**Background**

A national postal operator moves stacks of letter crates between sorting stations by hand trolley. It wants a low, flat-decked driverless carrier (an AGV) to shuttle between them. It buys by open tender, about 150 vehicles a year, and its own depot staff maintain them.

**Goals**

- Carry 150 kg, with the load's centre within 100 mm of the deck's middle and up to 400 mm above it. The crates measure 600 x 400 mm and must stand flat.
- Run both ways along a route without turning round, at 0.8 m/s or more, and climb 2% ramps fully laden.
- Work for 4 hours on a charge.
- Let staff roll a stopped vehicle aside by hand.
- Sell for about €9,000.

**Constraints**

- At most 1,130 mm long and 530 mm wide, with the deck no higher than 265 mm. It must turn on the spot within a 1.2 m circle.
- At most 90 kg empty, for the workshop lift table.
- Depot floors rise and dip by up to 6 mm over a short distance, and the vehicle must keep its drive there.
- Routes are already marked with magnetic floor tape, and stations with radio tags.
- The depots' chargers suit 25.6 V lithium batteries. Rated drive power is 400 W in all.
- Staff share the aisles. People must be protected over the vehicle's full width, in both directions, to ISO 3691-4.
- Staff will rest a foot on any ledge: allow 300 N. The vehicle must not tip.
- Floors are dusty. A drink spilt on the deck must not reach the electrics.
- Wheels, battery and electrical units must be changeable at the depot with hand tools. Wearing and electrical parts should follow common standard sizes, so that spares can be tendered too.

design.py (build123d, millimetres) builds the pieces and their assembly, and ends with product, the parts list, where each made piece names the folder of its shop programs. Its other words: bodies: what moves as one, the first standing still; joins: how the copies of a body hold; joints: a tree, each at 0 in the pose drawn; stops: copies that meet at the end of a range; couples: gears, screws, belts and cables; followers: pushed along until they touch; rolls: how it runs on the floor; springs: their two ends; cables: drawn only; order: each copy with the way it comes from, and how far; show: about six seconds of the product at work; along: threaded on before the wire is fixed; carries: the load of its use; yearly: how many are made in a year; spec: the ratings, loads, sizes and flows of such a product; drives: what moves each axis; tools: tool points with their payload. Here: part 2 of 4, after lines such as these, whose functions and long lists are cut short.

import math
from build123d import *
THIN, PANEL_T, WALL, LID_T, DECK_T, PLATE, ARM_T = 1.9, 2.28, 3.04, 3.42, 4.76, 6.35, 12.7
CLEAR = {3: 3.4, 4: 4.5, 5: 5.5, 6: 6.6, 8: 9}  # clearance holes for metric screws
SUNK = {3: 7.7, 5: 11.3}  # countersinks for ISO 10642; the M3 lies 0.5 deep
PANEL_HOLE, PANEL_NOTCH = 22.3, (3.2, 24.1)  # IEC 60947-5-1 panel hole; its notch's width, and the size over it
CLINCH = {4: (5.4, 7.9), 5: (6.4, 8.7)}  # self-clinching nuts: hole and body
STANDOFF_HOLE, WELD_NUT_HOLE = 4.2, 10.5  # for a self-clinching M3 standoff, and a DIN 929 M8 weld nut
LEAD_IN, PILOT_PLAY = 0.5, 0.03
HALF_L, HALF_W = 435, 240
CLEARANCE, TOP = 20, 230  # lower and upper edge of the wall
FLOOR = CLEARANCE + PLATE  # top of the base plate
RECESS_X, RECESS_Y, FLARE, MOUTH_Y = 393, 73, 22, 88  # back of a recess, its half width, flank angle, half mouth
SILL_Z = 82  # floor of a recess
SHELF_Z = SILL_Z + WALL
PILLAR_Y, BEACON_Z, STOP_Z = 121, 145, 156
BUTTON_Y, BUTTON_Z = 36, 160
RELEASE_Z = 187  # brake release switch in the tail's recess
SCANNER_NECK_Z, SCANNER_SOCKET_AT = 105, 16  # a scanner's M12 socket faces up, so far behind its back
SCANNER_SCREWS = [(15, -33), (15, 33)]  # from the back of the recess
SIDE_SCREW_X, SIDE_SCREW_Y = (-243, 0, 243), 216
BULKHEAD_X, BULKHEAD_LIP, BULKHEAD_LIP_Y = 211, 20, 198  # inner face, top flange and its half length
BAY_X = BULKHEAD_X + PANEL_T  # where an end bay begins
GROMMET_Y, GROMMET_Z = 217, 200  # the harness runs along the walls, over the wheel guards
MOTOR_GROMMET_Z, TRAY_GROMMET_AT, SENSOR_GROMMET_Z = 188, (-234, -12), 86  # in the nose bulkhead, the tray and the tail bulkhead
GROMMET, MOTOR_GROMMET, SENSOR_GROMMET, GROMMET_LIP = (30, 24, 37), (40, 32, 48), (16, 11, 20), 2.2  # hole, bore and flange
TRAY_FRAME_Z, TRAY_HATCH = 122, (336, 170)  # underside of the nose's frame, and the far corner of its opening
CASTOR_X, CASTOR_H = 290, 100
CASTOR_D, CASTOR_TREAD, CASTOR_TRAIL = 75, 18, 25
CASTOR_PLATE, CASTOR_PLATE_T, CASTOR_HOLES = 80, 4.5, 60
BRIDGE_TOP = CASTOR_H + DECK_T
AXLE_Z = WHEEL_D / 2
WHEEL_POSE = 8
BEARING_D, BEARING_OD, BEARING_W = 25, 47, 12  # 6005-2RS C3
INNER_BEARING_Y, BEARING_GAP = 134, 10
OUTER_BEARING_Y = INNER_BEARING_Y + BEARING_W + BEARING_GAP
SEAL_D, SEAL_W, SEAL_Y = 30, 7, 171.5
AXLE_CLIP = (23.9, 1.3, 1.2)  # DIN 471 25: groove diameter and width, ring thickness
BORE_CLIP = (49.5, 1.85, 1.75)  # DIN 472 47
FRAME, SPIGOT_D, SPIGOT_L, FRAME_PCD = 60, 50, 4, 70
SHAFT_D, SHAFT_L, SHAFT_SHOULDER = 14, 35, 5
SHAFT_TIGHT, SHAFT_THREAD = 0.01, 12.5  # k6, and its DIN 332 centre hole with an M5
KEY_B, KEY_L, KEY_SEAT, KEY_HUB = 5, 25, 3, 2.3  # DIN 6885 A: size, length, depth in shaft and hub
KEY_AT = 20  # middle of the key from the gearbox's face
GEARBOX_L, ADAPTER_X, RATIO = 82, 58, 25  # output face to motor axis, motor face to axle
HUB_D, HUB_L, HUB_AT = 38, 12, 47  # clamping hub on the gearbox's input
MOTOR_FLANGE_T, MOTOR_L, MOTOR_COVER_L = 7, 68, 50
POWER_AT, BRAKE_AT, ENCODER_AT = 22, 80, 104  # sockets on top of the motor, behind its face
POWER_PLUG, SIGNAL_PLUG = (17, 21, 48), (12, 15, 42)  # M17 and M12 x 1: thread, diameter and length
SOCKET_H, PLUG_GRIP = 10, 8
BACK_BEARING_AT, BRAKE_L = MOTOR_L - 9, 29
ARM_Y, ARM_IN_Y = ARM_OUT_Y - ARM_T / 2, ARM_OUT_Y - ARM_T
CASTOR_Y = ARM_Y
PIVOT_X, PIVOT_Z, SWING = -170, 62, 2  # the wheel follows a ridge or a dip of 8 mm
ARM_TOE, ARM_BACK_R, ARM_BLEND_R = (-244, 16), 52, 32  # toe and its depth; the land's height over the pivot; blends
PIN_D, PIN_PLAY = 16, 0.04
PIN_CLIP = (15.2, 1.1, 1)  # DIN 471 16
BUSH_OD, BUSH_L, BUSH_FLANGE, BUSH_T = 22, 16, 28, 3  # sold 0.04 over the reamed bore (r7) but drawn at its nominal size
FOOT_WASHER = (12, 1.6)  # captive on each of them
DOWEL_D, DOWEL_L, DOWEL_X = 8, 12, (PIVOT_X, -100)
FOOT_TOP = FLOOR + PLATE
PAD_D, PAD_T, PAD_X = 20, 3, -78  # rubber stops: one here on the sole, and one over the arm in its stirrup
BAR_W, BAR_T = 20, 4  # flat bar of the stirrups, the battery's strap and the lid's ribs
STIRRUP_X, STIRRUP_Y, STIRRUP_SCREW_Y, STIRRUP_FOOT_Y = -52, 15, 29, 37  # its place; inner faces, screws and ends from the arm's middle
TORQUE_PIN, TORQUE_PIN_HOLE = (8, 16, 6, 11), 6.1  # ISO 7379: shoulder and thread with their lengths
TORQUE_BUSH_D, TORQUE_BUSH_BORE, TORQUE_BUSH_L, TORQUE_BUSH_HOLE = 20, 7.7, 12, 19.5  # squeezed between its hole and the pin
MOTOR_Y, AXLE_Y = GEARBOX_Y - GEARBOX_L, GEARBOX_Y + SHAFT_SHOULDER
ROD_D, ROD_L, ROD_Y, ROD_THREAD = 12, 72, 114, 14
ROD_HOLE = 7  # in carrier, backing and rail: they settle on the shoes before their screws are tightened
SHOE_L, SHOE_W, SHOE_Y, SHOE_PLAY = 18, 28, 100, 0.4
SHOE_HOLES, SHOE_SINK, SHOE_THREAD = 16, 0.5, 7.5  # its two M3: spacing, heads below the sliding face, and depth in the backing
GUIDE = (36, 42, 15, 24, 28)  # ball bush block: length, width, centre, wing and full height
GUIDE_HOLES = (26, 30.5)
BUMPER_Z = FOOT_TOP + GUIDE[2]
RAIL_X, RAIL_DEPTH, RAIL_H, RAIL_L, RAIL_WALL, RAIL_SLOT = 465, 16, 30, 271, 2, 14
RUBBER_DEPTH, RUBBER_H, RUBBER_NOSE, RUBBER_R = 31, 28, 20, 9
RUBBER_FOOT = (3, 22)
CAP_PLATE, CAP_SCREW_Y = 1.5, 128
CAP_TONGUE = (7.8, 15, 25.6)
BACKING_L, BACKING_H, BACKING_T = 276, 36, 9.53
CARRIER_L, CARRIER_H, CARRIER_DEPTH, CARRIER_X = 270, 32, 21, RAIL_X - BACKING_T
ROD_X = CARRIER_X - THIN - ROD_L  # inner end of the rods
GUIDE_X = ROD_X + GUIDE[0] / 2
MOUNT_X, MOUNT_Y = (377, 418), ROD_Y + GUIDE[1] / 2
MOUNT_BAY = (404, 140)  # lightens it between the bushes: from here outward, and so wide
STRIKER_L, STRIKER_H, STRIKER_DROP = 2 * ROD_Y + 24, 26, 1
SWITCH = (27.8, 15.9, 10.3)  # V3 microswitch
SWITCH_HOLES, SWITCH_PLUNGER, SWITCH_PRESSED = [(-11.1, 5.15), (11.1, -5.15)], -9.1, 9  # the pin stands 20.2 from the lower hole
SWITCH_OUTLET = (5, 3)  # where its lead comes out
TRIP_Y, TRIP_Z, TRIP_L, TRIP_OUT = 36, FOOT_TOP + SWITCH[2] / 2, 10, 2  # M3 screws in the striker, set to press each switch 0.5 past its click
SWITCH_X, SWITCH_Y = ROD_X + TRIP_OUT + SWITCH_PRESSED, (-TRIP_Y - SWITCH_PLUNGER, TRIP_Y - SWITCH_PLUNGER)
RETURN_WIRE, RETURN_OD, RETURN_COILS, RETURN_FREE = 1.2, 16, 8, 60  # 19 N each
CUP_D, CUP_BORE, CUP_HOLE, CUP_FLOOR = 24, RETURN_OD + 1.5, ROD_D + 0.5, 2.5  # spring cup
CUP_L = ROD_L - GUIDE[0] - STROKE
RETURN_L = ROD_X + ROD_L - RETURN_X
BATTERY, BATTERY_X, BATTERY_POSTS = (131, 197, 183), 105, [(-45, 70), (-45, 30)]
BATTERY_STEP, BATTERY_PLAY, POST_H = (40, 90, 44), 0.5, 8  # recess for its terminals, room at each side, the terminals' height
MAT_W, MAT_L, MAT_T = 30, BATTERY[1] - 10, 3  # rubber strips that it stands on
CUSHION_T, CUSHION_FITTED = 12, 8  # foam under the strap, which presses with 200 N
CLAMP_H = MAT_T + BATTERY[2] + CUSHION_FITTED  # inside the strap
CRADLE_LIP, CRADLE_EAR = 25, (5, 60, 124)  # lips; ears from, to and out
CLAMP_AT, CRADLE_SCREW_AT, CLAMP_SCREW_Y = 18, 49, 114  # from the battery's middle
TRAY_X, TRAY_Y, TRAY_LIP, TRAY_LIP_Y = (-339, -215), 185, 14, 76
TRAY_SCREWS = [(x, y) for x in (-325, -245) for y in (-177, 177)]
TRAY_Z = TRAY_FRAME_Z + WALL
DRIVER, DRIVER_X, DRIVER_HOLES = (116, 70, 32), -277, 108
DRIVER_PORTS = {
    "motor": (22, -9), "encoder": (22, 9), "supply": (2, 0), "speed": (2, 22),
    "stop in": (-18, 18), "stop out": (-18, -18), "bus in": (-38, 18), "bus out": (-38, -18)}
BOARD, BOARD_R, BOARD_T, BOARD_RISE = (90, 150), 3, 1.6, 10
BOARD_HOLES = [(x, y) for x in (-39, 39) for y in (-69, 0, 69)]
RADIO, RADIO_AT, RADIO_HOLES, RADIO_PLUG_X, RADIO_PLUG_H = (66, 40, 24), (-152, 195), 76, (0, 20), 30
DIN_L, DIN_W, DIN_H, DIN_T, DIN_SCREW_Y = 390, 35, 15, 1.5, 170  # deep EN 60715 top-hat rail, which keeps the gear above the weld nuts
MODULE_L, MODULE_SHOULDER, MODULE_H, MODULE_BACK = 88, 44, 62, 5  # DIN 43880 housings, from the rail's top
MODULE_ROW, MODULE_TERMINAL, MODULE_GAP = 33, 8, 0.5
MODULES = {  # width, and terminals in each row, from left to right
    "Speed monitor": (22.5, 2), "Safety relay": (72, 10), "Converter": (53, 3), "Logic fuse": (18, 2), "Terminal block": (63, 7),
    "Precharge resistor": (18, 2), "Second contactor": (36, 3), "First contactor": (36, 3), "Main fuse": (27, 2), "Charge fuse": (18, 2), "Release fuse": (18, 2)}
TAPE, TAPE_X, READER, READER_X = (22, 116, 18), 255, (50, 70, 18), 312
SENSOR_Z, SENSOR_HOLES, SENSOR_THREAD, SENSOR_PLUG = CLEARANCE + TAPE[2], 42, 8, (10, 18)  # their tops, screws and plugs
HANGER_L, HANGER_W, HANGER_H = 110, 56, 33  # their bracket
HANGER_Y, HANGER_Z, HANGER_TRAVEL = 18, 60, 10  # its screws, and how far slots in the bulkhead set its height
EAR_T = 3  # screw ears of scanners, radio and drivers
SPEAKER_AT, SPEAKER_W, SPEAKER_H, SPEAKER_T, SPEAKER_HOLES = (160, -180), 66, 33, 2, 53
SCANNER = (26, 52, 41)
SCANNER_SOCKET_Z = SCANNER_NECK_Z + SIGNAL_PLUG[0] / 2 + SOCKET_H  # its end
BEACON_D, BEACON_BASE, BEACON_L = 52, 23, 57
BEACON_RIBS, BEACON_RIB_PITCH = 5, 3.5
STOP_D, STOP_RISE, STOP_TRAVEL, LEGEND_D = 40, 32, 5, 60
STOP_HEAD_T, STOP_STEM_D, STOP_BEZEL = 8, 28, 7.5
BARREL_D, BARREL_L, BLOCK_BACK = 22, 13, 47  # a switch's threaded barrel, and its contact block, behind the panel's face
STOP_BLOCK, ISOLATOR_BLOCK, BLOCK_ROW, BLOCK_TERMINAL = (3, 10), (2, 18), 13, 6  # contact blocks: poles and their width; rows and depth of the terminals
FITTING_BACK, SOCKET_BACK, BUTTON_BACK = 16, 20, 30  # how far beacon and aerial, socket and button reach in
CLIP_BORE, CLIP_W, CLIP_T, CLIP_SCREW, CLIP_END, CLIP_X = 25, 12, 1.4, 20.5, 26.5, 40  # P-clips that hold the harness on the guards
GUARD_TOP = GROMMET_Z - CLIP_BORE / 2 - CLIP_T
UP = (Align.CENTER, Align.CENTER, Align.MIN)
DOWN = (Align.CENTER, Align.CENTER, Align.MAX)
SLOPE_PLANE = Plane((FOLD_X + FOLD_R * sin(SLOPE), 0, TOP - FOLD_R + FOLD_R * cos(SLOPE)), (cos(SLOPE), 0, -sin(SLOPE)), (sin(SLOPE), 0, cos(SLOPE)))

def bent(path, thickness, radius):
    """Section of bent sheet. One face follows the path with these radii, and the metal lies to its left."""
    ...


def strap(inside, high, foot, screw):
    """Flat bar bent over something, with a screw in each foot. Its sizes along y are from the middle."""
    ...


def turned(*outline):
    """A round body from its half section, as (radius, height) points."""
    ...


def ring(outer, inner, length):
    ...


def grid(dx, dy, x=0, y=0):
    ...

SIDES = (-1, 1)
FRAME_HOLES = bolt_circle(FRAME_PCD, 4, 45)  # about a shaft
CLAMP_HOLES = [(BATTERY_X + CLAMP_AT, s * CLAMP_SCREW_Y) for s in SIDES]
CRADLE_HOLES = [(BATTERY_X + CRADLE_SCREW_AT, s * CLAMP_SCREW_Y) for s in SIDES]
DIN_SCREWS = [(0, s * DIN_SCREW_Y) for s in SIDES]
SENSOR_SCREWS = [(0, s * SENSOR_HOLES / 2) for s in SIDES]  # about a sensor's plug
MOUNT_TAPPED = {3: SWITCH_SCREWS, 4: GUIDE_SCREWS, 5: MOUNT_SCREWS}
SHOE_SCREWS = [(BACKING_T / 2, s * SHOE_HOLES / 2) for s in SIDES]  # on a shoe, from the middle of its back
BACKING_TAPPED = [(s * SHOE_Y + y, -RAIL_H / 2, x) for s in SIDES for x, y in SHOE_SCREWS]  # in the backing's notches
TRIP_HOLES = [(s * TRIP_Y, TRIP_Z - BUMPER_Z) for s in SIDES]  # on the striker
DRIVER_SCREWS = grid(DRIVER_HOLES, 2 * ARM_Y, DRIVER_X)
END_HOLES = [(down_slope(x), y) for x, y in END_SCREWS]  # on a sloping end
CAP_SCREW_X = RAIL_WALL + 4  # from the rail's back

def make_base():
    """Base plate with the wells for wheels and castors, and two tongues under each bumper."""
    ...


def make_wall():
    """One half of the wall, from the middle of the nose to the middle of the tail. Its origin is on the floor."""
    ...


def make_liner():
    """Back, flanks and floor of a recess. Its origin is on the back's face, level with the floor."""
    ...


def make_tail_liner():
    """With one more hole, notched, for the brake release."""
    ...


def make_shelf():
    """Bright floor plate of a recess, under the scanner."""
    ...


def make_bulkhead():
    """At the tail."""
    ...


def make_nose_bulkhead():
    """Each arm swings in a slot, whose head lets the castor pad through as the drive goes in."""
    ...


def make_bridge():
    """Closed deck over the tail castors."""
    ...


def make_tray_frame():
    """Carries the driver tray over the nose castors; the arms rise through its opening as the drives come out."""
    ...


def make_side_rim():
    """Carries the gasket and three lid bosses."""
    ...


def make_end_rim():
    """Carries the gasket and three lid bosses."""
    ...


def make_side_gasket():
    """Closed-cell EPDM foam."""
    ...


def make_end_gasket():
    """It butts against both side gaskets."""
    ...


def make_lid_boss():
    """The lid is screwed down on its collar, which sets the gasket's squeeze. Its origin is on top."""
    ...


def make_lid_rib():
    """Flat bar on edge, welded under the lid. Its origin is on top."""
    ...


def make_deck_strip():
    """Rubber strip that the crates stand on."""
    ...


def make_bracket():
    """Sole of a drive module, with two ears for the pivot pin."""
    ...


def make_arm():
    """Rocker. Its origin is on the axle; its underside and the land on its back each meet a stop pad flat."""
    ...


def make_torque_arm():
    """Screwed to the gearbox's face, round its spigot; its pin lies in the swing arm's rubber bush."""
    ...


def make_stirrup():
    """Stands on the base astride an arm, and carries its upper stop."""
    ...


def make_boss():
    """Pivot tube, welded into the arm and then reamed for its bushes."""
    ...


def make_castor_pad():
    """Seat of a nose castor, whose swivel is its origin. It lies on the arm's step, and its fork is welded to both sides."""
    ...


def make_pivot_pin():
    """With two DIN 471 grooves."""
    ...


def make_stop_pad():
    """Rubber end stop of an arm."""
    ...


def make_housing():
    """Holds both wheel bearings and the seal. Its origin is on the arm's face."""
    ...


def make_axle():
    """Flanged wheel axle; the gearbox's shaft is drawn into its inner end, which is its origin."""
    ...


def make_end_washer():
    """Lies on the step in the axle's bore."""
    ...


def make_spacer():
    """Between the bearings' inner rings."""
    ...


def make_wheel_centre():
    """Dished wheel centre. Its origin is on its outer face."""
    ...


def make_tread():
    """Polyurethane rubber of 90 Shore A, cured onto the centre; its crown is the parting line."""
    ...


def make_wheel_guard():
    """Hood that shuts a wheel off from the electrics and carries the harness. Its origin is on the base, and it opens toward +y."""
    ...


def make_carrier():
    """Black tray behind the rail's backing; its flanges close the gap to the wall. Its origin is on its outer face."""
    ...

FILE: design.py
def make_backing():
    """Black bar between rail and carrier, which stands a little proud of both."""
    with BuildPart() as backing:
        with BuildSketch():
            RectangleRounded(BACKING_L, BACKING_H, 2)
            with Locations(*[(s * SHOE_Y, -RAIL_H / 2) for s in SIDES]):  # notches for the shoes
                Rectangle(SHOE_W + SHOE_PLAY, BACKING_H, align=(Align.CENTER, Align.MAX), mode=Mode.SUBTRACT)
        extrude(amount=BACKING_T)
        with GridLocations(2 * ROD_Y, 0, 2, 1):
            Hole(ROD_HOLE / 2)
        with Locations(*[Location(p, (-90, 0, 0)) for p in BACKING_TAPPED]):
            Cylinder(3 / 2, SHOE_THREAD, align=UP, mode=Mode.SUBTRACT)  # M3
    return backing.part


def make_shoe():
    """Acetal skid under backing and rail. Its origin is on its sliding face, in the middle of its back."""
    with BuildPart() as shoe:
        with BuildSketch():
            RectangleRounded(SHOE_L, SHOE_W, 2, align=(Align.MIN, Align.CENTER))
        extrude(amount=PLATE)
        with Locations(*[Location(p, (180, 0, 0)) for p in SHOE_SCREWS]):
            CounterSinkHole(CLEAR[3] / 2, SUNK[3] / 2, counter_sink_angle=90)
    return shoe.part


def rail_section():
    with BuildSketch() as section:
        RectangleRounded(RAIL_DEPTH, RAIL_H, 0.5, align=(Align.MIN, Align.CENTER))
        with Locations((RAIL_DEPTH / 2, 0)):
            Rectangle(RAIL_DEPTH - 2 * RAIL_WALL, RAIL_H - 2 * RAIL_WALL, mode=Mode.SUBTRACT)
        with Locations((RAIL_DEPTH, 0)):
            Rectangle(RAIL_DEPTH, RAIL_SLOT, mode=Mode.SUBTRACT)
    return section.sketch


def make_rail():
    """Aluminium C-rail along y. Its origin is the middle of its back."""
    with BuildPart() as rail:
        extrude(Plane.XZ * rail_section(), amount=RAIL_L / 2, both=True)
        with Locations(*[Location((0, s * ROD_Y, 0), (0, -90, 0)) for s in SIDES]):
            Hole(ROD_HOLE / 2, RAIL_WALL)
        with Locations(*[(CAP_SCREW_X, s * CAP_SCREW_Y, RAIL_H / 2) for s in SIDES]):
            Hole(CLEAR[3] / 2, RAIL_WALL)
    return rail.part


def rubber_section():
    with BuildSketch() as section:
        Polygon((0, -RUBBER_H / 2), (RUBBER_DEPTH, -RUBBER_NOSE / 2), (RUBBER_DEPTH, RUBBER_NOSE / 2), (0, RUBBER_H / 2), align=None)
        fillet(section.vertices().group_by(Axis.X)[-1], RUBBER_R)
        Rectangle(RAIL_WALL, RAIL_SLOT - 0.4, align=(Align.MAX, Align.CENTER))
        with Locations((-RAIL_WALL, 0)):
            RectangleRounded(*RUBBER_FOOT, 1, align=(Align.MAX, Align.CENTER))
    return section.sketch


def make_rubber():
    """Tapered D-section whose T-foot slides into the rail."""
    with BuildPart() as rubber:
        extrude(Plane.XZ * rubber_section(), amount=RAIL_L / 2, both=True)
    return rubber.part


def make_rail_cap():
    """Closes the rail's end and keeps the rubber in. Its origin is on the rail's end, and its tongue points along +z."""
    thick, long, wide = CAP_TONGUE
    with BuildPart() as cap:
        Box(RAIL_DEPTH, RAIL_H, CAP_PLATE, align=(Align.MIN, Align.CENTER, Align.MAX))
        with Locations((CAP_SCREW_X, 0, 0)):
            Box(thick, wide, long, align=UP)
        chamfer(cap.edges().group_by(Axis.Z)[-1], LEAD_IN)
        with Locations(Location((CAP_SCREW_X, 0, RAIL_L / 2 - CAP_SCREW_Y), (90, 0, 0))):
            Hole(3 / 2)  # M3, through so that one cap fits both ends
    return cap.part


def make_rod():
    """Hardened guide rod with an M6 in each end."""
    with BuildPart() as rod:
        Cylinder(ROD_D / 2, ROD_L, align=UP)
        chamfer(rod.edges().filter_by(GeomType.CIRCLE), LEAD_IN)
        with Locations((0, 0, ROD_L), Location((0, 0, 0), (180, 0, 0))):
            Cylinder(6 / 2, ROD_THREAD, align=DOWN, mode=Mode.SUBTRACT)
    return rod.part


def make_return_spring():
    return ring(RETURN_OD, RETURN_OD - 2 * RETURN_WIRE, RETURN_L)


def make_spring_cup():
    """Seats a return spring on its ball bush; its rim ends the stroke in line with the rod."""
    with BuildPart() as cup:
        Cylinder(CUP_D / 2, CUP_L, align=UP)
        chamfer(cup.edges().filter_by(GeomType.CIRCLE), LEAD_IN)
        with Locations((0, 0, CUP_L)):
            CounterBoreHole(CUP_HOLE / 2, CUP_BORE / 2, CUP_L - CUP_FLOOR)
    return cup.part


def make_striker():
    """Ties the rods and ends their way out; its two trip screws hold the switches pressed."""
    with BuildPart() as striker:
        with BuildSketch():
            with Locations((0, -STRIKER_DROP)):
                RectangleRounded(STRIKER_L, STRIKER_H, 3)
        extrude(amount=DECK_T)
        with GridLocations(2 * ROD_Y, 0, 2, 1):
            Hole(CLEAR[6] / 2)
        with Locations(*TRIP_HOLES):
            Hole(3 / 2)  # M3
    return striker.part


def make_bumper_mount():
    """Carries the ball bushes and switches. Its origin is under the bushes' middle."""
    with BuildPart() as mount:
        with BuildSketch():
            with Locations((MOUNT_X[0] - GUIDE_X, 0)):
                RectangleRounded(MOUNT_X[1] - MOUNT_X[0], 2 * MOUNT_Y, 3, align=(Align.MIN, Align.CENTER))
            with Locations((MOUNT_BAY[0] - GUIDE_X, 0)):
                RectangleRounded(GUIDE[0], MOUNT_BAY[1], 8, align=(Align.MIN, Align.CENTER), mode=Mode.SUBTRACT)
        extrude(amount=PLATE)
        for thread, places in MOUNT_TAPPED.items():
            with Locations(*[(x - GUIDE_X, y) for x, y in places]):
                Hole(thread / 2)
    return mount.part


# ---------------------------------------------------------------- trays and board

def make_battery_tray():
    """Its lips hold the battery fore and aft."""
    half, (ear_from, ear_to, ear_y) = BATTERY[0] / 2 + BATTERY_PLAY, CRADLE_EAR
    with BuildPart() as tray:
        with BuildSketch(Plane.XZ):
            add(bent([(half, CRADLE_LIP), (half, THIN), (-half, THIN), (-half, CRADLE_LIP)], THIN, THIN))
        extrude(amount=BATTERY[1] / 2, both=True)
        with BuildSketch():
            with Locations((ear_from, 0)):
                RectangleRounded(ear_to - ear_from, 2 * ear_y, 4, align=(Align.MIN, Align.CENTER))
        extrude(amount=THIN)
        with Locations(*[(x - BATTERY_X, y) for x, y in CLAMP_HOLES + CRADLE_HOLES]):
            Hole(CLEAR[6] / 2)
    return tray.part


def make_battery_clamp():
    """Strap over the battery."""
    return strap(BATTERY[1] / 2 + BATTERY_PLAY, CLAMP_H, CRADLE_EAR[2], CLAMP_SCREW_Y)


def soft_strip(width, thickness):
    with BuildPart() as strip:
        with BuildSketch():
            RectangleRounded(width, MAT_L, 2)
        extrude(amount=thickness)
    return strip.part


def make_battery_mat():
    """Rubber strip under the battery."""
    return soft_strip(MAT_W, MAT_T)


def make_battery_cushion():
    """Foam strip under the strap."""
    return soft_strip(BAR_W, CUSHION_T)


def make_driver_tray():
    """Aluminium floor of the nose bay: it shuts out the castors' dirt, carries the board, and cools the drivers."""
    front, back = TRAY_X
    root = back - 3 * PANEL_T
    with BuildPart() as tray:
        with BuildSketch():
            with Locations((front, 0)):
                RectangleRounded(back - front, 2 * TRAY_Y, 3, align=(Align.MIN, Align.CENTER))
            with Locations((root, 0)):
                Rectangle(TRAY_LIP, 2 * (TRAY_LIP_Y + 3), align=(Align.MIN, Align.CENTER), mode=Mode.SUBTRACT)
        extrude(amount=PANEL_T)
        with BuildSketch(Plane.XZ):  # stiffening lip
            add(bent([(root, 0), (back - PANEL_T, 0), (back - PANEL_T, PANEL_T - TRAY_LIP)], PANEL_T, PANEL_T))
        extrude(amount=TRAY_LIP_Y, both=True)
        for d, places in ((CLEAR[4], TRAY_SCREWS), (CLINCH[4][0], DRIVER_SCREWS), (SENSOR_GROMMET[0], [TRAY_GROMMET_AT]),
                          (STANDOFF_HOLE, [(x - CASTOR_X, y) for x, y in BOARD_HOLES])):
            with Locations(*places):
                Hole(d / 2)
    return tray.part


def make_sensor_bracket():
    """Aluminium arm over a castor well. Its origin is on the bulkhead, level with the sensors' tops."""
    with BuildPart() as bracket:
        with BuildSketch(Plane.XZ):
            add(bent([(0, HANGER_H), (0, 0), (HANGER_L, 0)], WALL, 2 * WALL))
        extrude(amount=HANGER_W / 2, both=True)
        with Locations((TAPE_X - BAY_X, 0), (READER_X - BAY_X, 0)):
            Hole(SENSOR_PLUG[0] / 2 + 1.5)
            with Locations(*SENSOR_SCREWS):
                Hole(CLEAR[4] / 2)
        with Locations(*[Location((0, s * HANGER_Y, HANGER_Z - SENSOR_Z), (0, 90, 0)) for s in SIDES]):
            Hole(CLINCH[4][0] / 2)
    return bracket.part


def make_board():
    """Controller board."""
    with BuildPart() as board:
        with BuildSketch():
            RectangleRounded(*BOARD, BOARD_R)
        extrude(amount=BOARD_T)
        with Locations(*BOARD_HOLES):
            Hole(3.2 / 2)
    return board.part


# ---------------------------------------------------------------- standard parts

def screw(d, length, head, key):
    """A screw from its head's half section, with a hexagon socket."""
    top = head[-1][1]
    with BuildPart() as body:
        add(turned((0, -length), (0.4 * d, -length), (d / 2, 0.1 * d - length), (d / 2, min(head[0][1], 0)), *head, (0, top)))
        with BuildSketch(Plane.XY.offset(top)):
            RegularPolygon(key / 2, 6, major_radius=False)
        extrude(amount=-0.4 * d, mode=Mode.SUBTRACT)
    return body.part


def make_socket_screw(d, length):
    head, key = {3: (5.5, 2.5), 4: (7, 3), 5: (8.5, 4), 6: (10, 5), 8: (13, 6)}[d]
    return screw(d, length, [(head / 2, 0), (head / 2, 0.9 * d), (0.45 * head, d)], key)


def make_button_screw(d, length):
    head, key = {3: (5.7, 2), 6: (10.5, 4)}[d]
    high, rim = 0.55 * d, 0.1 * d
    with BuildPart() as body:
        with BuildSketch(Plane.XZ):
            with BuildLine():
                Polyline((0.65 * key, high), (0, high), (0, -length), (0.4 * d, -length), (d / 2, rim - length), (d / 2, 0), (head / 2, 0), (head / 2, rim))
                RadiusArc((head / 2, rim), (0.65 * key, high), -0.6 * head)
            make_face()
        revolve(axis=Axis.Z)
        with BuildSketch(Plane.XY.offset(high)):
            RegularPolygon(key / 2, 6, major_radius=False)
        extrude(amount=-0.35 * d, mode=Mode.SUBTRACT)
    return body.part


def make_sunk_screw(d, length):
    """ISO 10642."""
    head, key = 2.24 * d, {3: 2, 5: 3}[d]
    with BuildPart() as body:
        add(turned((0, -length), (0.4 * d, -length), (d / 2, 0.1 * d - length), (d / 2, (d - head) / 2), (head / 2, 0), (0, 0)))
        with BuildSketch():
            RegularPolygon(key / 2, 6, major_radius=False)
        extrude(amount=-0.43 * d, mode=Mode.SUBTRACT)
    return body.part


def make_bracket_screw():
    """M6 x 14 with a captive washer, whose underside is its origin."""
    outer, thick = FOOT_WASHER
    with BuildPart() as body:
        Cylinder(outer / 2, thick, align=UP)
        with Locations((0, 0, thick)):
            add(make_socket_screw(6, 14))
    return body.part


def make_torque_pin():
    """ISO 7379 shoulder screw. Its origin is on the shoulder's end."""
    d, long, thread_d, thread_l = TORQUE_PIN
    with BuildPart() as body:
        add(turned((0, -thread_l), (0.4 * thread_d, -thread_l), (thread_d / 2, 0.6 - thread_l), (thread_d / 2, -2.6), (2.3, -2.6), (2.3, 0), (d / 2, 0), (d / 2, long),
                   (6.5, long), (6.5, long + 5), (6, long + 5.5), (0, long + 5.5)))
        with BuildSketch(Plane.XY.offset(long + 5.5)):
            RegularPolygon(2, 6, major_radius=False)
        extrude(amount=-3.3, mode=Mode.SUBTRACT)
    return body.part


def make_lock_nut():
    """ISO 7040 M6."""
    with BuildPart() as body:
        add(nut(6, 10, 5.2))
        with Locations((0, 0, 5.2)):
            add(turned((3, 0), (4.7, 0), (4.7, 1.1), (4, 1.8), (3, 1.8)))
    return body.part


def nut(d, flats, height, pilot=None):
    with BuildPart() as body:
        with BuildSketch():
            RegularPolygon(flats / 2, 6, major_radius=False)
        extrude(amount=height)
        if pilot:
            Cylinder(pilot / 2, 0.9, align=DOWN)
        Hole(d / 2)
    return body.part


def make_lid_screw():
    """M8 x 12, with a large flat head and a cross recess."""
    with BuildPart() as body:
        add(turned((0, -12), (3.4, -12), (4, -11.4), (4, 0), (10.5, 0), (10.5, 4), (0, 4)))
        fillet(body.edges().group_by(Axis.Z)[-1], 1.2)
        with Locations((0, 0, 4)):
            Box(9, 1.6, 2.8, align=DOWN, mode=Mode.SUBTRACT)
            Box(1.6, 9, 2.8, align=DOWN, mode=Mode.SUBTRACT)
    return body.part


def make_dowel():
    with BuildPart() as dowel:
        Cylinder(DOWEL_D / 2, DOWEL_L, align=UP)
        chamfer(dowel.edges().filter_by(GeomType.CIRCLE), 0.8)
    return dowel.part


def make_clinch_nut(d):
    shank, body = (size / 2 for size in CLINCH[d])
    return turned((d / 2, -0.9), (shank, -0.9), (shank, 0), (body, 0), (body, 2), (d / 2, 2))


def make_p_clip():
    """The bundle runs along y, and the screw stands at +x."""
    centre = (0, CLIP_BORE / 2 + CLIP_T)
    with BuildPart() as clip:
        with BuildSketch(Plane.XZ):
            Rectangle(CLIP_END, 2 * CLIP_T, align=(Align.MIN, Align.MIN))
            with Locations(centre):
                Circle(CLIP_BORE / 2 + CLIP_T)
                Circle(CLIP_BORE / 2, mode=Mode.SUBTRACT)
        extrude(amount=CLIP_W / 2, both=True)
        with Locations((CLIP_SCREW, 0)):
            Hole(5.3 / 2)
    return clip.part


def make_shaft_clip(groove, thickness, width, lug):
    with BuildPart() as clip:
        with BuildSketch():
            with Locations((0, 0.2 * width)):
                Circle(groove / 2 + 0.8 * width)
            Rectangle(3 * lug, groove, align=(Align.CENTER, Align.MAX))
            Circle(groove / 2 + lug, mode=Mode.INTERSECT)
            Circle(groove / 2, mode=Mode.SUBTRACT)
            Rectangle(lug, groove, align=(Align.CENTER, Align.MAX), mode=Mode.SUBTRACT)
            with Locations(*[(s * lug, -groove / 2 - 0.3 * lug) for s in SIDES]):
                Circle(0.22 * lug, mode=Mode.SUBTRACT)
        extrude(amount=thickness)
    return clip.part


def make_bore_clip():
    groove, _, thickness = BORE_CLIP
    with BuildPart() as clip:
        with BuildSketch():
            Circle(groove / 2)
            with Locations((0, -0.9)):
                Circle(groove / 2 - 3.5, mode=Mode.SUBTRACT)
            with Locations((0, -groove / 2)):
                Rectangle(17, 12.8)
                Rectangle(7.3, 14, mode=Mode.SUBTRACT)
            with Locations((-6, -21.3), (6, -21.3)):
                Circle(1.25, mode=Mode.SUBTRACT)
            Circle(groove / 2, mode=Mode.INTERSECT)
        extrude(amount=thickness)
    return clip.part


def make_inner_ring():
    return ring(32, BEARING_D, BEARING_W)


def make_outer_ring():
    """With its balls and seals."""
    r, w = BEARING_OD / 2, BEARING_W
    return turned((16.1, 0.3), (20.3, 0.3), (20.3, 0), (r, 0), (r, w), (20.3, w), (20.3, w - 0.3), (16.1, w - 0.3))


def make_seal():
    r, big = SEAL_D / 2, BEARING_OD / 2
    return turned((r + 1.5, 0), (big - 0.6, 0), (big, 0.7), (big, 6.3), (big - 0.6, SEAL_W), (big - 2.3, SEAL_W), (big - 2.3, 2), (r + 2.1, 2),
                  (r + 1.8, 3), (r + 2.8, 4.6), (r + 2.1, 6.6), (r + 1.6, 6.6), (r, 5), (r + 1.4, 2))


def make_bush():
    r, low = PIN_D / 2, BUSH_T - BUSH_L
    return turned((r, low), (BUSH_OD / 2 - 0.4, low), (BUSH_OD / 2, low + 0.4), (BUSH_OD / 2, 0), (BUSH_FLANGE / 2, 0), (BUSH_FLANGE / 2, BUSH_T), (r + 0.4, BUSH_T), (r, BUSH_T - 0.4))


def make_key():
    with BuildPart() as key:
        with BuildSketch():
            SlotOverall(KEY_L, KEY_B)
        extrude(amount=KEY_B)
        chamfer(key.edges().group_by(Axis.Z)[-1], 0.3)
    return key.part


def make_grommet(sizes):
    hole, bore, lip = (d / 2 for d in sizes)
    with BuildPart() as grommet:
        add(turned((bore, -GROMMET_LIP), (lip, -GROMMET_LIP), (lip, 0), (hole, 0), (hole, PANEL_T), (lip, PANEL_T), (lip, PANEL_T + GROMMET_LIP), (bore, PANEL_T + GROMMET_LIP)))
        faces = grommet.edges().filter_by(GeomType.CIRCLE).group_by(Axis.Z)
        fillet(faces[0] + faces[-1], 1.5)
    return grommet.part


# ---------------------------------------------------------------- bought drive units

INPUT_PLANE = Plane((0, 0, -GEARBOX_L), (0, 1, 0), (-1, 0, 0))  # in the gearbox, from the bevel pair toward the motor
HUB_SCREW = Location((12, 5, HUB_AT), (-90, 0, 0))


def make_gearbox_case():
    """Its origin is on the output face; the input points to -x."""
    with BuildPart() as case:
        Cylinder(SPIGOT_D / 2 - 0.01, SPIGOT_L, align=UP)
        Cylinder(FRAME / 2 - 1, GEARBOX_L - FRAME / 2, align=DOWN)
        with BuildSketch():
            RectangleRounded(FRAME, FRAME, 5)
        extrude(amount=-12)
        with BuildSketch(INPUT_PLANE.offset(-FRAME / 2)):
            RectangleRounded(FRAME, FRAME, 5)
        extrude(amount=FRAME / 2 + ADAPTER_X)
        add(turned((0, SPIGOT_L), (8.6, SPIGOT_L), (8.6, -14), (24.5, -14), (24.5, -48), (19, -48), (19, -GEARBOX_L - 20), (0, -GEARBOX_L - 20)), mode=Mode.SUBTRACT)
        with Locations(*FRAME_HOLES):
            Hole(5 / 2, 12)  # M5
        with Locations(INPUT_PLANE.offset(ADAPTER_X)):
            CounterBoreHole(15.1, SPIGOT_D / 2, SPIGOT_L, ADAPTER_X - 10)
            Hole(HUB_D / 2 + 1, ADAPTER_X - HUB_AT + HUB_L / 2 + 1)
            with Locations(*FRAME_HOLES):
                Hole(5 / 2, 12)
        with Locations(*[Location(INPUT_PLANE) * turn * HUB_SCREW for turn in (Rot(0, 0, -90), Rot(0, 0, 90))]):
            Cylinder(4.5, FRAME, align=UP, mode=Mode.SUBTRACT)  # for the key that tightens the hub
    return case.part


def make_gearbox_output():
    """Keyed shaft, planet carrier and bevel wheel."""
    r, bevel = (SHAFT_D + SHAFT_TIGHT) / 2, -GEARBOX_L
    with BuildPart() as output:
        add(turned((0, SHAFT_L), (r - LEAD_IN, SHAFT_L), (r, SHAFT_L - LEAD_IN), (r, SHAFT_SHOULDER), (8.5, SHAFT_SHOULDER), (8.5, -14.2), (24, -14.2), (24, -47.8),
                   (7, -47.8), (7, bevel + 22), (17, bevel + 22), (17, bevel + 17.5), (9, bevel + 9.5), (0, bevel + 9.5)))
        with BuildSketch(Plane.ZY.offset(KEY_SEAT - SHAFT_D / 2)):
            with Locations((KEY_AT, 0)):
                SlotOverall(KEY_L, KEY_B)
        extrude(amount=-KEY_B, mode=Mode.SUBTRACT)
        with Locations((0, 0, SHAFT_L)):
            Cylinder(5 / 2, SHAFT_THREAD, align=DOWN, mode=Mode.SUBTRACT)  # M5
    return output.part


def make_gearbox_input():
    """Bevel pinion, with the slit hub that clamps the motor's shaft."""
    end = HUB_AT + HUB_L / 2
    with BuildPart() as pinion:
        add(turned((0, 9.5), (9, 9.5), (14, 14.5), (14, 20), (15, 20), (15, end - HUB_L), (HUB_D / 2, end - HUB_L), (HUB_D / 2, end),
                   (SHAFT_D / 2, end), (SHAFT_D / 2, ADAPTER_X - 31), (0, ADAPTER_X - 31)))
        with Locations((0, 0, end)):
            Box(HUB_D, 1.5, HUB_L + 8, align=(Align.MIN, Align.CENTER, Align.MAX), mode=Mode.SUBTRACT)
        with Locations(HUB_SCREW):
            Cylinder(4 / 2, HUB_D, mode=Mode.SUBTRACT)  # M4
            Cylinder(CLEAR[4] / 2, 5, align=DOWN, mode=Mode.SUBTRACT)
            Cylinder(3.75, HUB_D, align=UP, mode=Mode.SUBTRACT)
    return pinion.part

def make_motor_housing():
    """Its origin is on the flange's face, and the motor lies behind it along +z."""
    with BuildPart() as housing:
        with BuildSketch():
            RectangleRounded(FRAME, FRAME, 5)
        extrude(amount=MOTOR_L)
        with Locations(*[(1.15 * x, 1.15 * y, MOTOR_FLANGE_T) for x, y in FRAME_HOLES]):
            Cylinder(10.5, MOTOR_L, align=UP, mode=Mode.SUBTRACT)  # flutes for the screws
        Cylinder(SPIGOT_D / 2 - 0.01, 3, align=DOWN)
        with Locations(Location((0, 0, POWER_AT), (-90, 0, 0))):
            Cylinder(POWER_PLUG[0] / 2, FRAME / 2 + SOCKET_H, align=UP)  # socket for the phases
        add(turned((0, -3), (7.5, -3), (7.5, 0), (16, 0), (16, 9), (27, 9), (27, BACK_BEARING_AT), (11, BACK_BEARING_AT), (11, MOTOR_L - 2), (5, MOTOR_L - 2), (5, MOTOR_L), (0, MOTOR_L)), mode=Mode.SUBTRACT)
        with Locations(*FRAME_HOLES):
            Hole(CLEAR[5] / 2)
    return housing.part


def make_motor_stator():
    """Stack and windings."""
    return turned((16.5, 11), (25, 11), (25, 18), (27, 18), (27, 50), (25, 50), (25, 57), (16.5, 57), (16.5, 50), (15, 50), (15, 18), (16.5, 18))


def make_motor_rotor():
    """Shaft and magnets, with the brake's disc and the encoder's wheel on its tail."""
    r, back = SHAFT_D / 2, MOTOR_L
    return turned((0, -30), (r, -30), (r, 10), (9, 10), (9, 18), (14.5, 18), (14.5, 50), (6, 50), (6, back - 10), (4, back - 10), (4, back + 0.1), (20, back + 0.1),
                  (20, back + 5), (7, back + 5), (7, back + 10), (4, back + 10), (4, back + 33), (15, back + 33), (15, back + 35), (4, back + 35), (4, back + 37), (0, back + 37))


def make_motor_brake():
    """Coil body and armature on their spacer ring."""
    return turned((22, 0), (27, 0), (27, BRAKE_L), (7.5, BRAKE_L), (7.5, 5.1), (22, 5.1))


def make_motor_encoder():
    return turned((17, 0), (20, 0), (20, 14), (0, 14), (0, 9), (17, 9))


def make_motor_cover():
    with BuildPart() as cover:
        Cylinder(29, MOTOR_COVER_L, align=UP)
        fillet(cover.edges().group_by(Axis.Z)[-1], 3)
        with Locations(*[Location((0, 0, at - MOTOR_L), (-90, 0, 0)) for at in (BRAKE_AT, ENCODER_AT)]):
            Cylinder(SIGNAL_PLUG[0] / 2, FRAME / 2 + SOCKET_H, align=UP)  # sockets for brake and encoder
        Cylinder(27.5, MOTOR_COVER_L - 2, align=UP, mode=Mode.SUBTRACT)
    return cover.part


def make_plug(sizes):
    """Keyed cable plug with a coupling nut. Its origin is on the socket's end."""
    bore, r, top = sizes[0] / 2, sizes[1] / 2, sizes[2] - PLUG_GRIP
    return turned((0, 0), (bore, 0), (bore, -PLUG_GRIP), (r, -PLUG_GRIP), (r, 4), (r - 1, 5), (r - 1, top - 10), (r - 3, top), (0, top))


def make_castor_plate():
    """Its origin is on its seat, and the wheels trail at +x."""
    with BuildPart() as plate:
        with BuildSketch():
            RectangleRounded(CASTOR_PLATE, CASTOR_PLATE, 8)
        extrude(amount=-CASTOR_PLATE_T)
        add(turned((0, 0), (0, -23), (11, -23), (11, -20.2), (7, -20.2), (7, -12), (27, -12), (27, 0)))  # upper race and king pin
        with GridLocations(CASTOR_HOLES, CASTOR_HOLES, 2, 2):
            Hole(CLEAR[8] / 2)
    return plate.part


def make_castor_fork():
    axle, inside = CASTOR_D / 2 - CASTOR_H, CASTOR_TREAD + 2
    with BuildPart() as fork:
        with BuildSketch(Plane.XZ):
            with Locations((CASTOR_TRAIL, axle)):
                Circle(11)
            with Locations((0, -20)):
                Rectangle(52, 8)
            make_hull()
        extrude(amount=inside + 3, both=True)
        with Locations((0, 0, -20)):
            Box(CASTOR_H, 2 * inside, CASTOR_H, align=DOWN, mode=Mode.SUBTRACT)
        with Locations((0, 0, -20)):
            Cylinder(28, 7.9, align=UP)  # lower race
        Hole(7.1)
        with Locations(Location((CASTOR_TRAIL, 0, axle), (90, 0, 0))):
            Cylinder(5, 2 * inside + 6)
    return fork.part


def make_castor_wheels():
    r, w = CASTOR_D / 2, CASTOR_TREAD + 1.5
    half = [(5.05, w + 0.3), (11, w + 0.3), (11, w - 3), (r - 9, w - 3), (r - 9, w), (r - 2, w), (r, w - 2), (r, 3.5), (r - 2, 1.5), (11, 1.5)]
    return turned(*half, *[(a, -b) for a, b in half[::-1]])


# ---------------------------------------------------------------- bought switches, sensors and electrics

def make_guide_block():
    """The rod runs along x."""
    long, wide, centre, wing, high = GUIDE
    with BuildPart() as block:
        with BuildSketch(Plane.YZ):
            Polygon((-wide / 2, 0), (wide / 2, 0), (wide / 2, wing), (9.5, wing), (7.5, high), (-7.5, high), (-9.5, wing), (-wide / 2, wing), align=None)
            with Locations((0, centre)):
                Circle(ROD_D / 2 + 0.02, mode=Mode.SUBTRACT)
        extrude(amount=long / 2, both=True)
        with GridLocations(*GUIDE_HOLES, 2, 2):
            Hole(4.3 / 2)
    return block.part


def make_switch():
    long, high, thick = SWITCH
    with BuildPart() as body:
        with BuildSketch():
            RectangleRounded(long, high, 1)
            with Locations(*SWITCH_HOLES):
                Circle(3.1 / 2, mode=Mode.SUBTRACT)
        extrude(amount=thick)
        with Locations(Location((SWITCH_PLUNGER, high / 2, thick / 2), (90, 0, 0))):
            Box(1, 3, 12, mode=Mode.SUBTRACT)
        with Locations(Location((long / 2, 0, thick / 2), (0, 90, 0))):
            Cylinder(SWITCH_OUTLET[0] / 2, SWITCH_OUTLET[1], align=UP)
    return body.part


def make_plunger():
    """As it is held in at rest."""
    with BuildPart() as plunger:
        with Locations((SWITCH_PLUNGER, SWITCH_PRESSED, SWITCH[2] / 2)):
            Box(0.8, 6, 2.8, align=(Align.CENTER, Align.MAX, Align.CENTER))
        fillet(plunger.edges().filter_by(Axis.Z).group_by(Axis.Y)[-1], 0.3)
    return plunger.part


def panel_body(*front, back=FITTING_BACK):
    """A part for a 22 mm panel hole: its front's half section, and the threaded barrel behind the panel's face."""
    return turned((0, -back), (BARREL_D / 2, -back), (BARREL_D / 2, 0), *front)


def make_stop_body():
    return panel_body((11, 0.8), (15, 0.8), (15, STOP_BEZEL - 1), (14, STOP_BEZEL), (12.2, STOP_BEZEL), (12.2, 1.8), (0, 1.8), back=BARREL_L)


def make_stop_legend():
    return ring(LEGEND_D, PANEL_HOLE, 0.8)


def make_stop_head():
    with BuildPart() as head:
        with Locations((0, 0, STOP_RISE)):
            Cylinder(STOP_D / 2, STOP_HEAD_T, align=DOWN)
        fillet(head.edges().group_by(Axis.Z)[-1], 4)
        fillet(head.edges().group_by(Axis.Z)[0], 1.5)
        with Locations((0, 0, STOP_RISE)):
            Cylinder(STOP_STEM_D / 2, STOP_RISE - STOP_BEZEL - STOP_TRAVEL, align=DOWN)
        with Locations((0, 0, 1.8 + STOP_TRAVEL)):
            Cylinder(12, STOP_RISE - 10, align=UP)
    return head.part


def make_contact_block(poles, pitch):
    """Clips onto the barrel's end behind the panel."""
    with BuildPart() as block:
        for size, depth in (((30, 30), 6), ((poles * pitch, 38), BLOCK_BACK - BARREL_L)):
            with BuildSketch(Plane.XY.offset(-BARREL_L)):
                RectangleRounded(*size, 2)
            extrude(amount=-depth)
        with Locations((0, 0, -BLOCK_BACK)):
            with GridLocations(pitch, 2 * BLOCK_ROW, poles, 2):
                Cylinder(3, BLOCK_TERMINAL, align=UP, mode=Mode.SUBTRACT)
    return block.part


def lugged_body(*front, back):
    """A rotary switch, whose lug lies in the panel's notch."""
    with BuildPart() as body:
        add(panel_body(*front, back=back))
        Box(PANEL_NOTCH[0] - 0.3, PANEL_NOTCH[1] - PANEL_HOLE / 2 - 0.3, 2.5, align=(Align.CENTER, Align.MIN, Align.MAX))
    return body.part


def make_isolator_body():
    return lugged_body((22, 0), (22, 5), (20, 7), (0, 7), back=BARREL_L)


def make_isolator_knob():
    with BuildPart() as knob:
        with Locations((0, 0, 7)):
            Cylinder(17, 6, align=UP)
            Box(9, 38, 20, align=UP)
        fillet(knob.edges().group_by(Axis.Z)[-1], 3)
    return knob.part


def make_beacon_base():
    r = BEACON_D / 2
    return panel_body((r, 0), (r, 5), (r - 0.8, 5.5), (r - 0.8, BEACON_BASE), (r - 4, BEACON_BASE), (r - 4, BEACON_BASE - 1), (7, BEACON_BASE - 1), (7, BEACON_L - 10), (0, BEACON_L - 10))


def make_beacon_lens():
    r, long = BEACON_D / 2 - 1, BEACON_L - BEACON_BASE
    with BuildPart() as lens:
        Cylinder(r, long, align=UP)
        fillet(lens.edges().group_by(Axis.Z)[-1], 7)
        Cylinder(r - 2.5, long - 5, align=UP, mode=Mode.SUBTRACT)
        with Locations(*[(0, 0, long - 8 - k * BEACON_RIB_PITCH) for k in range(BEACON_RIBS)]):
            add(turned((r - 0.8, 0), (r + 0.4, -1.2), (r + 0.4, 1.2)), mode=Mode.SUBTRACT)  # ring ribs
        with Locations((0, 0, 2)):
            with PolarLocations(r + 0.8, 24, 7.5):
                Cylinder(1.4, long, align=UP, mode=Mode.SUBTRACT)  # flutes
    return lens.part


def make_button_body():
    return panel_body((12.5, 0), (12.5, 1.4), (11.5, 2.2), (8.6, 2.2), (8.6, -5), (0, -5), back=BUTTON_BACK)


def make_button_cap():
    return turned((0, -2), (8.5, -2), (8.5, 2), (8, 2.5), (0, 2.5))


def make_release_body():
    return lugged_body((15, 0), (15, 7.5), (13.5, 9), (9.6, 9), (9.6, 2), (0, 2), back=BUTTON_BACK)


def make_release_knob():
    """The lock's cylinder with its key, which comes out only at rest."""
    with BuildPart() as knob:
        with Locations((0, 0, 2)):
            Cylinder(9.5, 8.5, align=UP)
            chamfer(knob.edges().group_by(Axis.Z)[-1], 0.6)
            Box(2, 8, 21, align=UP)
        with BuildSketch(Plane.YZ):
            with Locations((0, 30)):
                RectangleRounded(24, 20, 7)
            with Locations((0, 35)):
                Circle(2.5, mode=Mode.SUBTRACT)
        extrude(amount=1, both=True)
    return knob.part


def make_aerial():
    with BuildPart() as aerial:
        add(panel_body((18, 0), (17, 14), (0, 14)))
        fillet(aerial.edges().group_by(Axis.Z)[-1], 5)
    return aerial.part


def make_charge_socket():
    with BuildPart() as socket:
        add(panel_body((14, 0), (14, 3), (11, 3), (11, 13), (0, 13), back=SOCKET_BACK))
        with Locations((-4, 0, 13), (4, 0, 13)):
            Hole(1.6, 12)
        with Locations((0, -6, 13)):
            Hole(0.8, 12)  # pilot contact
        with Locations((0, 10, 13)):
            Box(3, 3, 9, align=DOWN, mode=Mode.SUBTRACT)  # keyway
    return socket.part


def make_scanner():
    """Its origin is on the shelf, at the back of the recess."""
    (deep, wide, high), neck = SCANNER, SIGNAL_PLUG[0]
    with BuildPart() as scanner:
        Box(deep, wide, high, align=(Align.MIN, Align.CENTER, Align.MIN))
        fillet(scanner.edges().filter_by(Axis.Z).group_by(Axis.X)[-1], 5)
        with Locations((deep, 0, high / 2 + 2)):
            Box(2, wide - 14, high / 2, mode=Mode.SUBTRACT)  # window
        with BuildSketch():
            with Locations((SCANNER_SCREWS[0][0], 0)):
                SlotCenterToCenter(2 * SCANNER_SCREWS[1][1], 12, rotation=90)
        extrude(amount=EAR_T)
        with Locations(*SCANNER_SCREWS):
            Hole(CLEAR[3] / 2)
        with Locations((0, 0, SCANNER_NECK_Z - SHELF_Z)):  # elbow with its M12 socket
            Box(SCANNER_SOCKET_AT + neck / 2 + 1, neck + 0.5, neck, align=(Align.MAX, Align.CENTER, Align.CENTER))
            with Locations((-SCANNER_SOCKET_AT, 0, 0)):
                Cylinder(neck / 2, SCANNER_SOCKET_Z - SCANNER_NECK_Z, align=UP)
    return scanner.part


def make_scanner_cap():
    with BuildPart() as cap:
        Box(*SCANNER[:2], 2, align=(Align.MIN, Align.CENTER, Align.MIN))
        fillet(cap.edges().filter_by(Axis.Z).group_by(Axis.X)[-1], 5)
    return cap.part


def make_floor_sensor(size):
    """Its origin is on its top, at the plug."""
    with BuildPart() as sensor:
        Box(*size, align=DOWN)
        fillet(sensor.edges().filter_by(Axis.Z), 3)
        with Locations(*SENSOR_SCREWS):
            Hole(4 / 2, SENSOR_THREAD)  # M4
        Cylinder(SENSOR_PLUG[0] / 2, SENSOR_PLUG[1], align=UP)  # M8 plug
    return sensor.part


def make_radio():
    with BuildPart() as radio:
        Box(*RADIO, align=UP)
        fillet(radio.edges().filter_by(Axis.Z), 3)
        with BuildSketch():
            RectangleRounded(RADIO_HOLES + 12, 20, 3)
            with GridLocations(RADIO_HOLES, 0, 2, 1):
                Circle(CLEAR[4] / 2, mode=Mode.SUBTRACT)
        extrude(amount=EAR_T)
        with Locations(*[(x, 0, 0) for x in RADIO_PLUG_X]):
            Cylinder(4, RADIO_PLUG_H, align=UP)  # aerial and data sockets
    return radio.part


def make_driver():
    long, wide, high = DRIVER
    with BuildPart() as driver:
        Box(long, wide, EAR_T, align=UP)
        Box(long - 18, wide, high - 6, align=UP)
        with Locations(*DRIVER_PORTS.values()):
            Box(10, 16, high, align=UP)  # keyed sockets
        with GridLocations(DRIVER_HOLES, 0, 2, 1):
            Hole(CLEAR[4] / 2)
    return driver.part


def make_speaker():
    """It faces down."""
    with BuildPart() as speaker:
        with BuildSketch():
            RectangleRounded(SPEAKER_W, SPEAKER_W, 8)
        extrude(amount=SPEAKER_T)
        add(turned((0, SPEAKER_T), (30, SPEAKER_T), (20, 20), (22.5, 20), (22.5, SPEAKER_H), (0, SPEAKER_H)))
        add(turned((0, 0), (28, 0), (9, 15), (0, 12)), mode=Mode.SUBTRACT)  # cone
        with GridLocations(SPEAKER_HOLES, SPEAKER_HOLES, 2, 2):
            Hole(CLEAR[4] / 2)
    return speaker.part


def make_battery():
    with BuildPart() as battery:
        Box(*BATTERY, align=UP)
        fillet(battery.edges().filter_by(Axis.Z), 5)
        with Locations((-BATTERY[0] / 2, BATTERY[1] / 2, BATTERY[2])):
            Box(*BATTERY_STEP, align=(Align.MIN, Align.MAX, Align.MAX), mode=Mode.SUBTRACT)
        with Locations(*BATTERY_POSTS):
            Cylinder(9, BATTERY[2] - BATTERY_STEP[2] + POST_H, align=UP)
    return battery.part


def make_din_rail():
    with BuildPart() as rail:
        with BuildSketch(Plane.XZ):
            half = [(13.5, 0), (13.5, DIN_H - DIN_T), (DIN_W / 2, DIN_H - DIN_T)]
            add(bent([*[(-x, z) for x, z in half[::-1]], *half], DIN_T, [0.8, 0.8 + DIN_T, 0.8 + DIN_T, 0.8]))
        extrude(amount=DIN_L / 2, both=True)
        with Locations(*DIN_SCREWS):
            Hole(CLEAR[4] / 2)
    return rail.part


def make_module(name):
    """A unit that clips onto the rail, with two rows of push-in terminals. Its origin is on the rail's top."""
    width, count = MODULES[name]
    with BuildPart() as module:
        with BuildSketch(Plane.XZ):
            Rectangle(MODULE_L, MODULE_SHOULDER, align=(Align.CENTER, Align.MIN))
            Rectangle(45, MODULE_H, align=(Align.CENTER, Align.MIN))
            Rectangle(MODULE_L, MODULE_BACK, align=(Align.CENTER, Align.MAX))
            Rectangle(DIN_W, DIN_T, align=(Align.CENTER, Align.MAX), mode=Mode.SUBTRACT)
            Rectangle(DIN_W - 1.2, MODULE_BACK, align=(Align.CENTER, Align.MAX), mode=Mode.SUBTRACT)
        extrude(amount=width / 2, both=True)
        with Locations((0, 0, MODULE_SHOULDER)):
            with GridLocations(2 * MODULE_ROW, width / count, 2, count):
                Hole(3, MODULE_TERMINAL)
        with Locations((0, 0, MODULE_H)):
            Box(24, width - 8, 1, align=DOWN, mode=Mode.SUBTRACT)
    return module.part


# ---------------------------------------------------------------- places

ENDS = (Rot(0, 0, 180), Rot(0, 0, 0))  # nose, tail
NOSE = ENDS[0]
OUTWARD = Location(Plane((0, 0, 0), (0, 1, 0), (1, 0, 0)))  # z toward the tail
INWARD = Location(Plane((0, 0, 0), (0, -1, 0), (-1, 0, 0)))
FLIP = Rot(180, 0, 0)


def on_axle(side, y, x=0, z=AXLE_Z):
    """On a cross shaft, y from the middle, with z pointing outward."""
    return Location(Plane((x, side * y, z), (1, 0, 0), (0, side, 0)))


def on_pivot(side):
    return on_axle(side, ARM_Y, PIVOT_X, PIVOT_Z)


def on_wheel(side, y):
    return on_axle(side, y) * Rot(0, 0, WHEEL_POSE)


def on_motor(side, behind=0):
    return Pos(-ADAPTER_X - behind, side * MOTOR_Y, AXLE_Z) * INWARD


def on_socket(side, behind):
    return Pos(-ADAPTER_X - behind, side * MOTOR_Y, AXLE_Z + FRAME / 2 + SOCKET_H)


def on_slope(end, above, x=0, y=0):
    return end * Location(SLOPE_PLANE) * Pos(x, y, above)


def on_bumper(end, x, y=0):
    return end * Pos(x, y, BUMPER_Z)


def on_bridge(x=0, y=0, above=0):
    return Pos(CASTOR_X + x, y, BRIDGE_TOP + above)


STOPS = [end * Pos(HALF_L, -PILLAR_Y, STOP_Z) * OUTWARD for end in ENDS]
BEACON, ISOLATOR = [end * Pos(HALF_L, PILLAR_Y, BEACON_Z) * OUTWARD for end in ENDS]
BUTTONS = [end * Pos(RECESS_X, -BUTTON_Y, BUTTON_Z) * OUTWARD for end in ENDS]  # start, and reset
AERIAL, CHARGE_SOCKET = [end * Pos(RECESS_X, BUTTON_Y, BUTTON_Z) * OUTWARD for end in ENDS]
RELEASE = Pos(RECESS_X, 0, RELEASE_Z) * OUTWARD
PANEL_PARTS = [*STOPS, BEACON, ISOLATOR, *BUTTONS, AERIAL, CHARGE_SOCKET, RELEASE]
SCANNER_SOCKETS = [end * Pos(RECESS_X - SCANNER_SOCKET_AT, 0, SCANNER_SOCKET_Z) for end in ENDS]
CASTORS = grid(2 * CASTOR_X, 2 * CASTOR_Y)
SWITCHES = [end * Pos(SWITCH_X, y, FOOT_TOP) * Rot(0, 0, 90) for end in ENDS for y in SWITCH_Y]
BOARD_AT = Pos(-CASTOR_X, 0, TRAY_Z + BOARD_RISE)
DRIVERS = [Pos(DRIVER_X, s * ARM_Y, TRAY_Z + PANEL_T) for s in SIDES]
FLOOR_SENSORS = [Pos(x, 0, SENSOR_Z) for x in (-TAPE_X, TAPE_X, -READER_X)]  # both tape sensors, and the tag reader
HANGER_SCREWS = [end * Pos(BULKHEAD_X, s * HANGER_Y, HANGER_Z) * INWARD for end in ENDS for s in SIDES]
CLIPS = [Pos(s * CLIP_X, side * GROMMET_Y, GUARD_TOP) * Rot(0, 0, -90 * side) for side in SIDES for s in SIDES]
LID_SEATS = [*[Pos(x, s * SIDE_SCREW_Y, TOP) for s in SIDES for x in SIDE_SCREW_X], *[on_slope(end, 0, *p) for end in ENDS for p in END_HOLES]]
TRIPS = [end * Pos(ROD_X, s * TRIP_Y, TRIP_Z) * INWARD for end in ENDS for s in SIDES]
RODS = [(end, s * ROD_Y) for end in ENDS for s in SIDES]
SHOES = [end * Pos(CARRIER_X, s * SHOE_Y, FLOOR) for end in ENDS for s in SIDES]
STOP_PADS = [Pos(x, s * ARM_Y, z) for s in SIDES for x, z in ((PAD_X, FOOT_TOP), (STIRRUP_X, PIVOT_Z + ARM_BACK_R))]
BEARINGS = [on_wheel(s, y) for s in SIDES for y in (INNER_BEARING_Y, OUTER_BEARING_Y)]


def on_rail(name):
    widths, k = [width + MODULE_GAP for width, _ in MODULES.values()], list(MODULES).index(name)
    return on_bridge(0, sum(widths[:k]) + (widths[k] - sum(widths)) / 2, DIN_H)


if __name__ == "__main__":
    wall, shelf, wheel_guard, sensor_bracket = make_wall(), make_shelf(), make_wheel_guard(), make_sensor_bracket()
    side_rim, end_rim, side_gasket, end_gasket = make_side_rim(), make_end_rim(), make_side_gasket(), make_end_gasket()
    bracket, arm, boss, castor_pad, pivot_pin = make_bracket(), make_arm(), make_boss(), make_castor_pad(), make_pivot_pin()
    stop_pad, housing, axle, spacer, wheel_centre, tread = make_stop_pad(), make_housing(), make_axle(), make_spacer(), make_wheel_centre(), make_tread()
    stirrup, torque_arm, end_washer, shoe = make_stirrup(), make_torque_arm(), make_end_washer(), make_shoe()
    torque_bush, torque_pin, torque_nut = ring(TORQUE_BUSH_D, TORQUE_BUSH_BORE, TORQUE_BUSH_L), make_torque_pin(), make_lock_nut()
    carrier, backing, rail, rubber, rail_cap, rod = make_carrier(), make_backing(), make_rail(), make_rubber(), make_rail_cap(), make_rod()
    return_spring, striker, bumper_mount, battery_mat = make_return_spring(), make_striker(), make_bumper_mount(), make_battery_mat()
    inner_ring, outer_ring, seal, bush, key, dowel = make_inner_ring(), make_outer_ring(), make_seal(), make_bush(), make_key(), make_dowel()
    pin_clip, axle_clip, bore_clip = make_shaft_clip(*PIN_CLIP[::2], 2.2, 3.7), make_shaft_clip(*AXLE_CLIP[::2], 3, 4.4), make_bore_clip()
    gearbox_case, gearbox_output, gearbox_input = make_gearbox_case(), make_gearbox_output(), make_gearbox_input()
    motor_housing, motor_stator, motor_rotor = make_motor_housing(), make_motor_stator(), make_motor_rotor()
    motor_brake, motor_encoder, motor_cover = make_motor_brake(), make_motor_encoder(), make_motor_cover()
    front_bearing, back_bearing, power_plug, signal_plug = ring(32, SHAFT_D + 0.1, 9), ring(22, 8.1, 7), make_plug(POWER_PLUG), make_plug(SIGNAL_PLUG)
    castor_plate, castor_fork, castor_wheels = make_castor_plate(), make_castor_fork(), make_castor_wheels()
    guide_block, switch, plunger, spring_cup = make_guide_block(), make_switch(), make_plunger(), make_spring_cup()
    grommet, motor_grommet, sensor_grommet = [make_grommet(sizes) for sizes in (GROMMET, MOTOR_GROMMET, SENSOR_GROMMET)]
    p_clip, lid_boss, clinch_nut, clip_nut = make_p_clip(), make_lid_boss(), make_clinch_nut(4), make_clinch_nut(5)
    panel_nut, weld_nut, trip_nut = nut(BARREL_D, 26, 2.5), nut(8, 14, 6.5, WELD_NUT_HOLE), nut(3, 5.5, 2.4)
    stop_body, stop_legend, stop_head, stop_contacts = make_stop_body(), make_stop_legend(), make_stop_head(), make_contact_block(*STOP_BLOCK)
    button_body, button_cap, scanner, scanner_cap = make_button_body(), make_button_cap(), make_scanner(), make_scanner_cap()
    tape_sensor, driver, lid_screw, board_standoff = make_floor_sensor(TAPE), make_driver(), make_lid_screw(), ring(STANDOFF_HOLE, 3, BOARD_RISE)
    m3x6, m3x10, m3x16, m4x6, m4x8, m4x12, m4x30 = [make_socket_screw(*size) for size in ((3, 6), (3, 10), (3, 16), (4, 6), (4, 8), (4, 12), (4, 30))]
    m5x8, m5x16, m5x20 = [make_socket_screw(5, length) for length in (8, 16, 20)]
    m6x8, m6x10, m6x12, m6x16, m8x16 = [make_socket_screw(*size) for size in ((6, 8), (6, 10), (6, 12), (6, 16), (8, 16))]
    button_m3, button_m6x12, button_m6x25 = [make_button_screw(*size) for size in ((3, 8), (6, 12), (6, 25))]
    bracket_screw, sunk_m3, sunk_m5 = make_bracket_screw(), make_sunk_screw(3, 12), make_sunk_screw(5, 12)
    contactor, small_fuse = make_module("First contactor"), make_module("Logic fuse")
    lid_rib, deck_strip = make_lid_rib(), make_deck_strip()

    assembly = Compound(children=[
        Pos(0, 0, CLEARANCE) * make_base(),  # Base-1
        *[turn * wall for turn in ENDS[::-1]],  # Wall
        NOSE * Pos(RECESS_X, 0, SILL_Z) * make_liner(),  # Recess liner-1
        Pos(RECESS_X, 0, SILL_Z) * make_tail_liner(),  # Tail liner-1
        *[end * Pos(RECESS_X, 0, SILL_Z) * shelf for end in ENDS],  # Shelf
        NOSE * Pos(BULKHEAD_X, 0, FLOOR) * make_nose_bulkhead(),  # Nose bulkhead-1
        Pos(BULKHEAD_X, 0, FLOOR) * make_bulkhead(),  # Bulkhead-1
        NOSE * Pos(CASTOR_X, 0, TRAY_FRAME_Z) * make_tray_frame(),  # Tray frame-1
        Pos(CASTOR_X, 0, CASTOR_H) * make_bridge(),  # Castor bridge-1
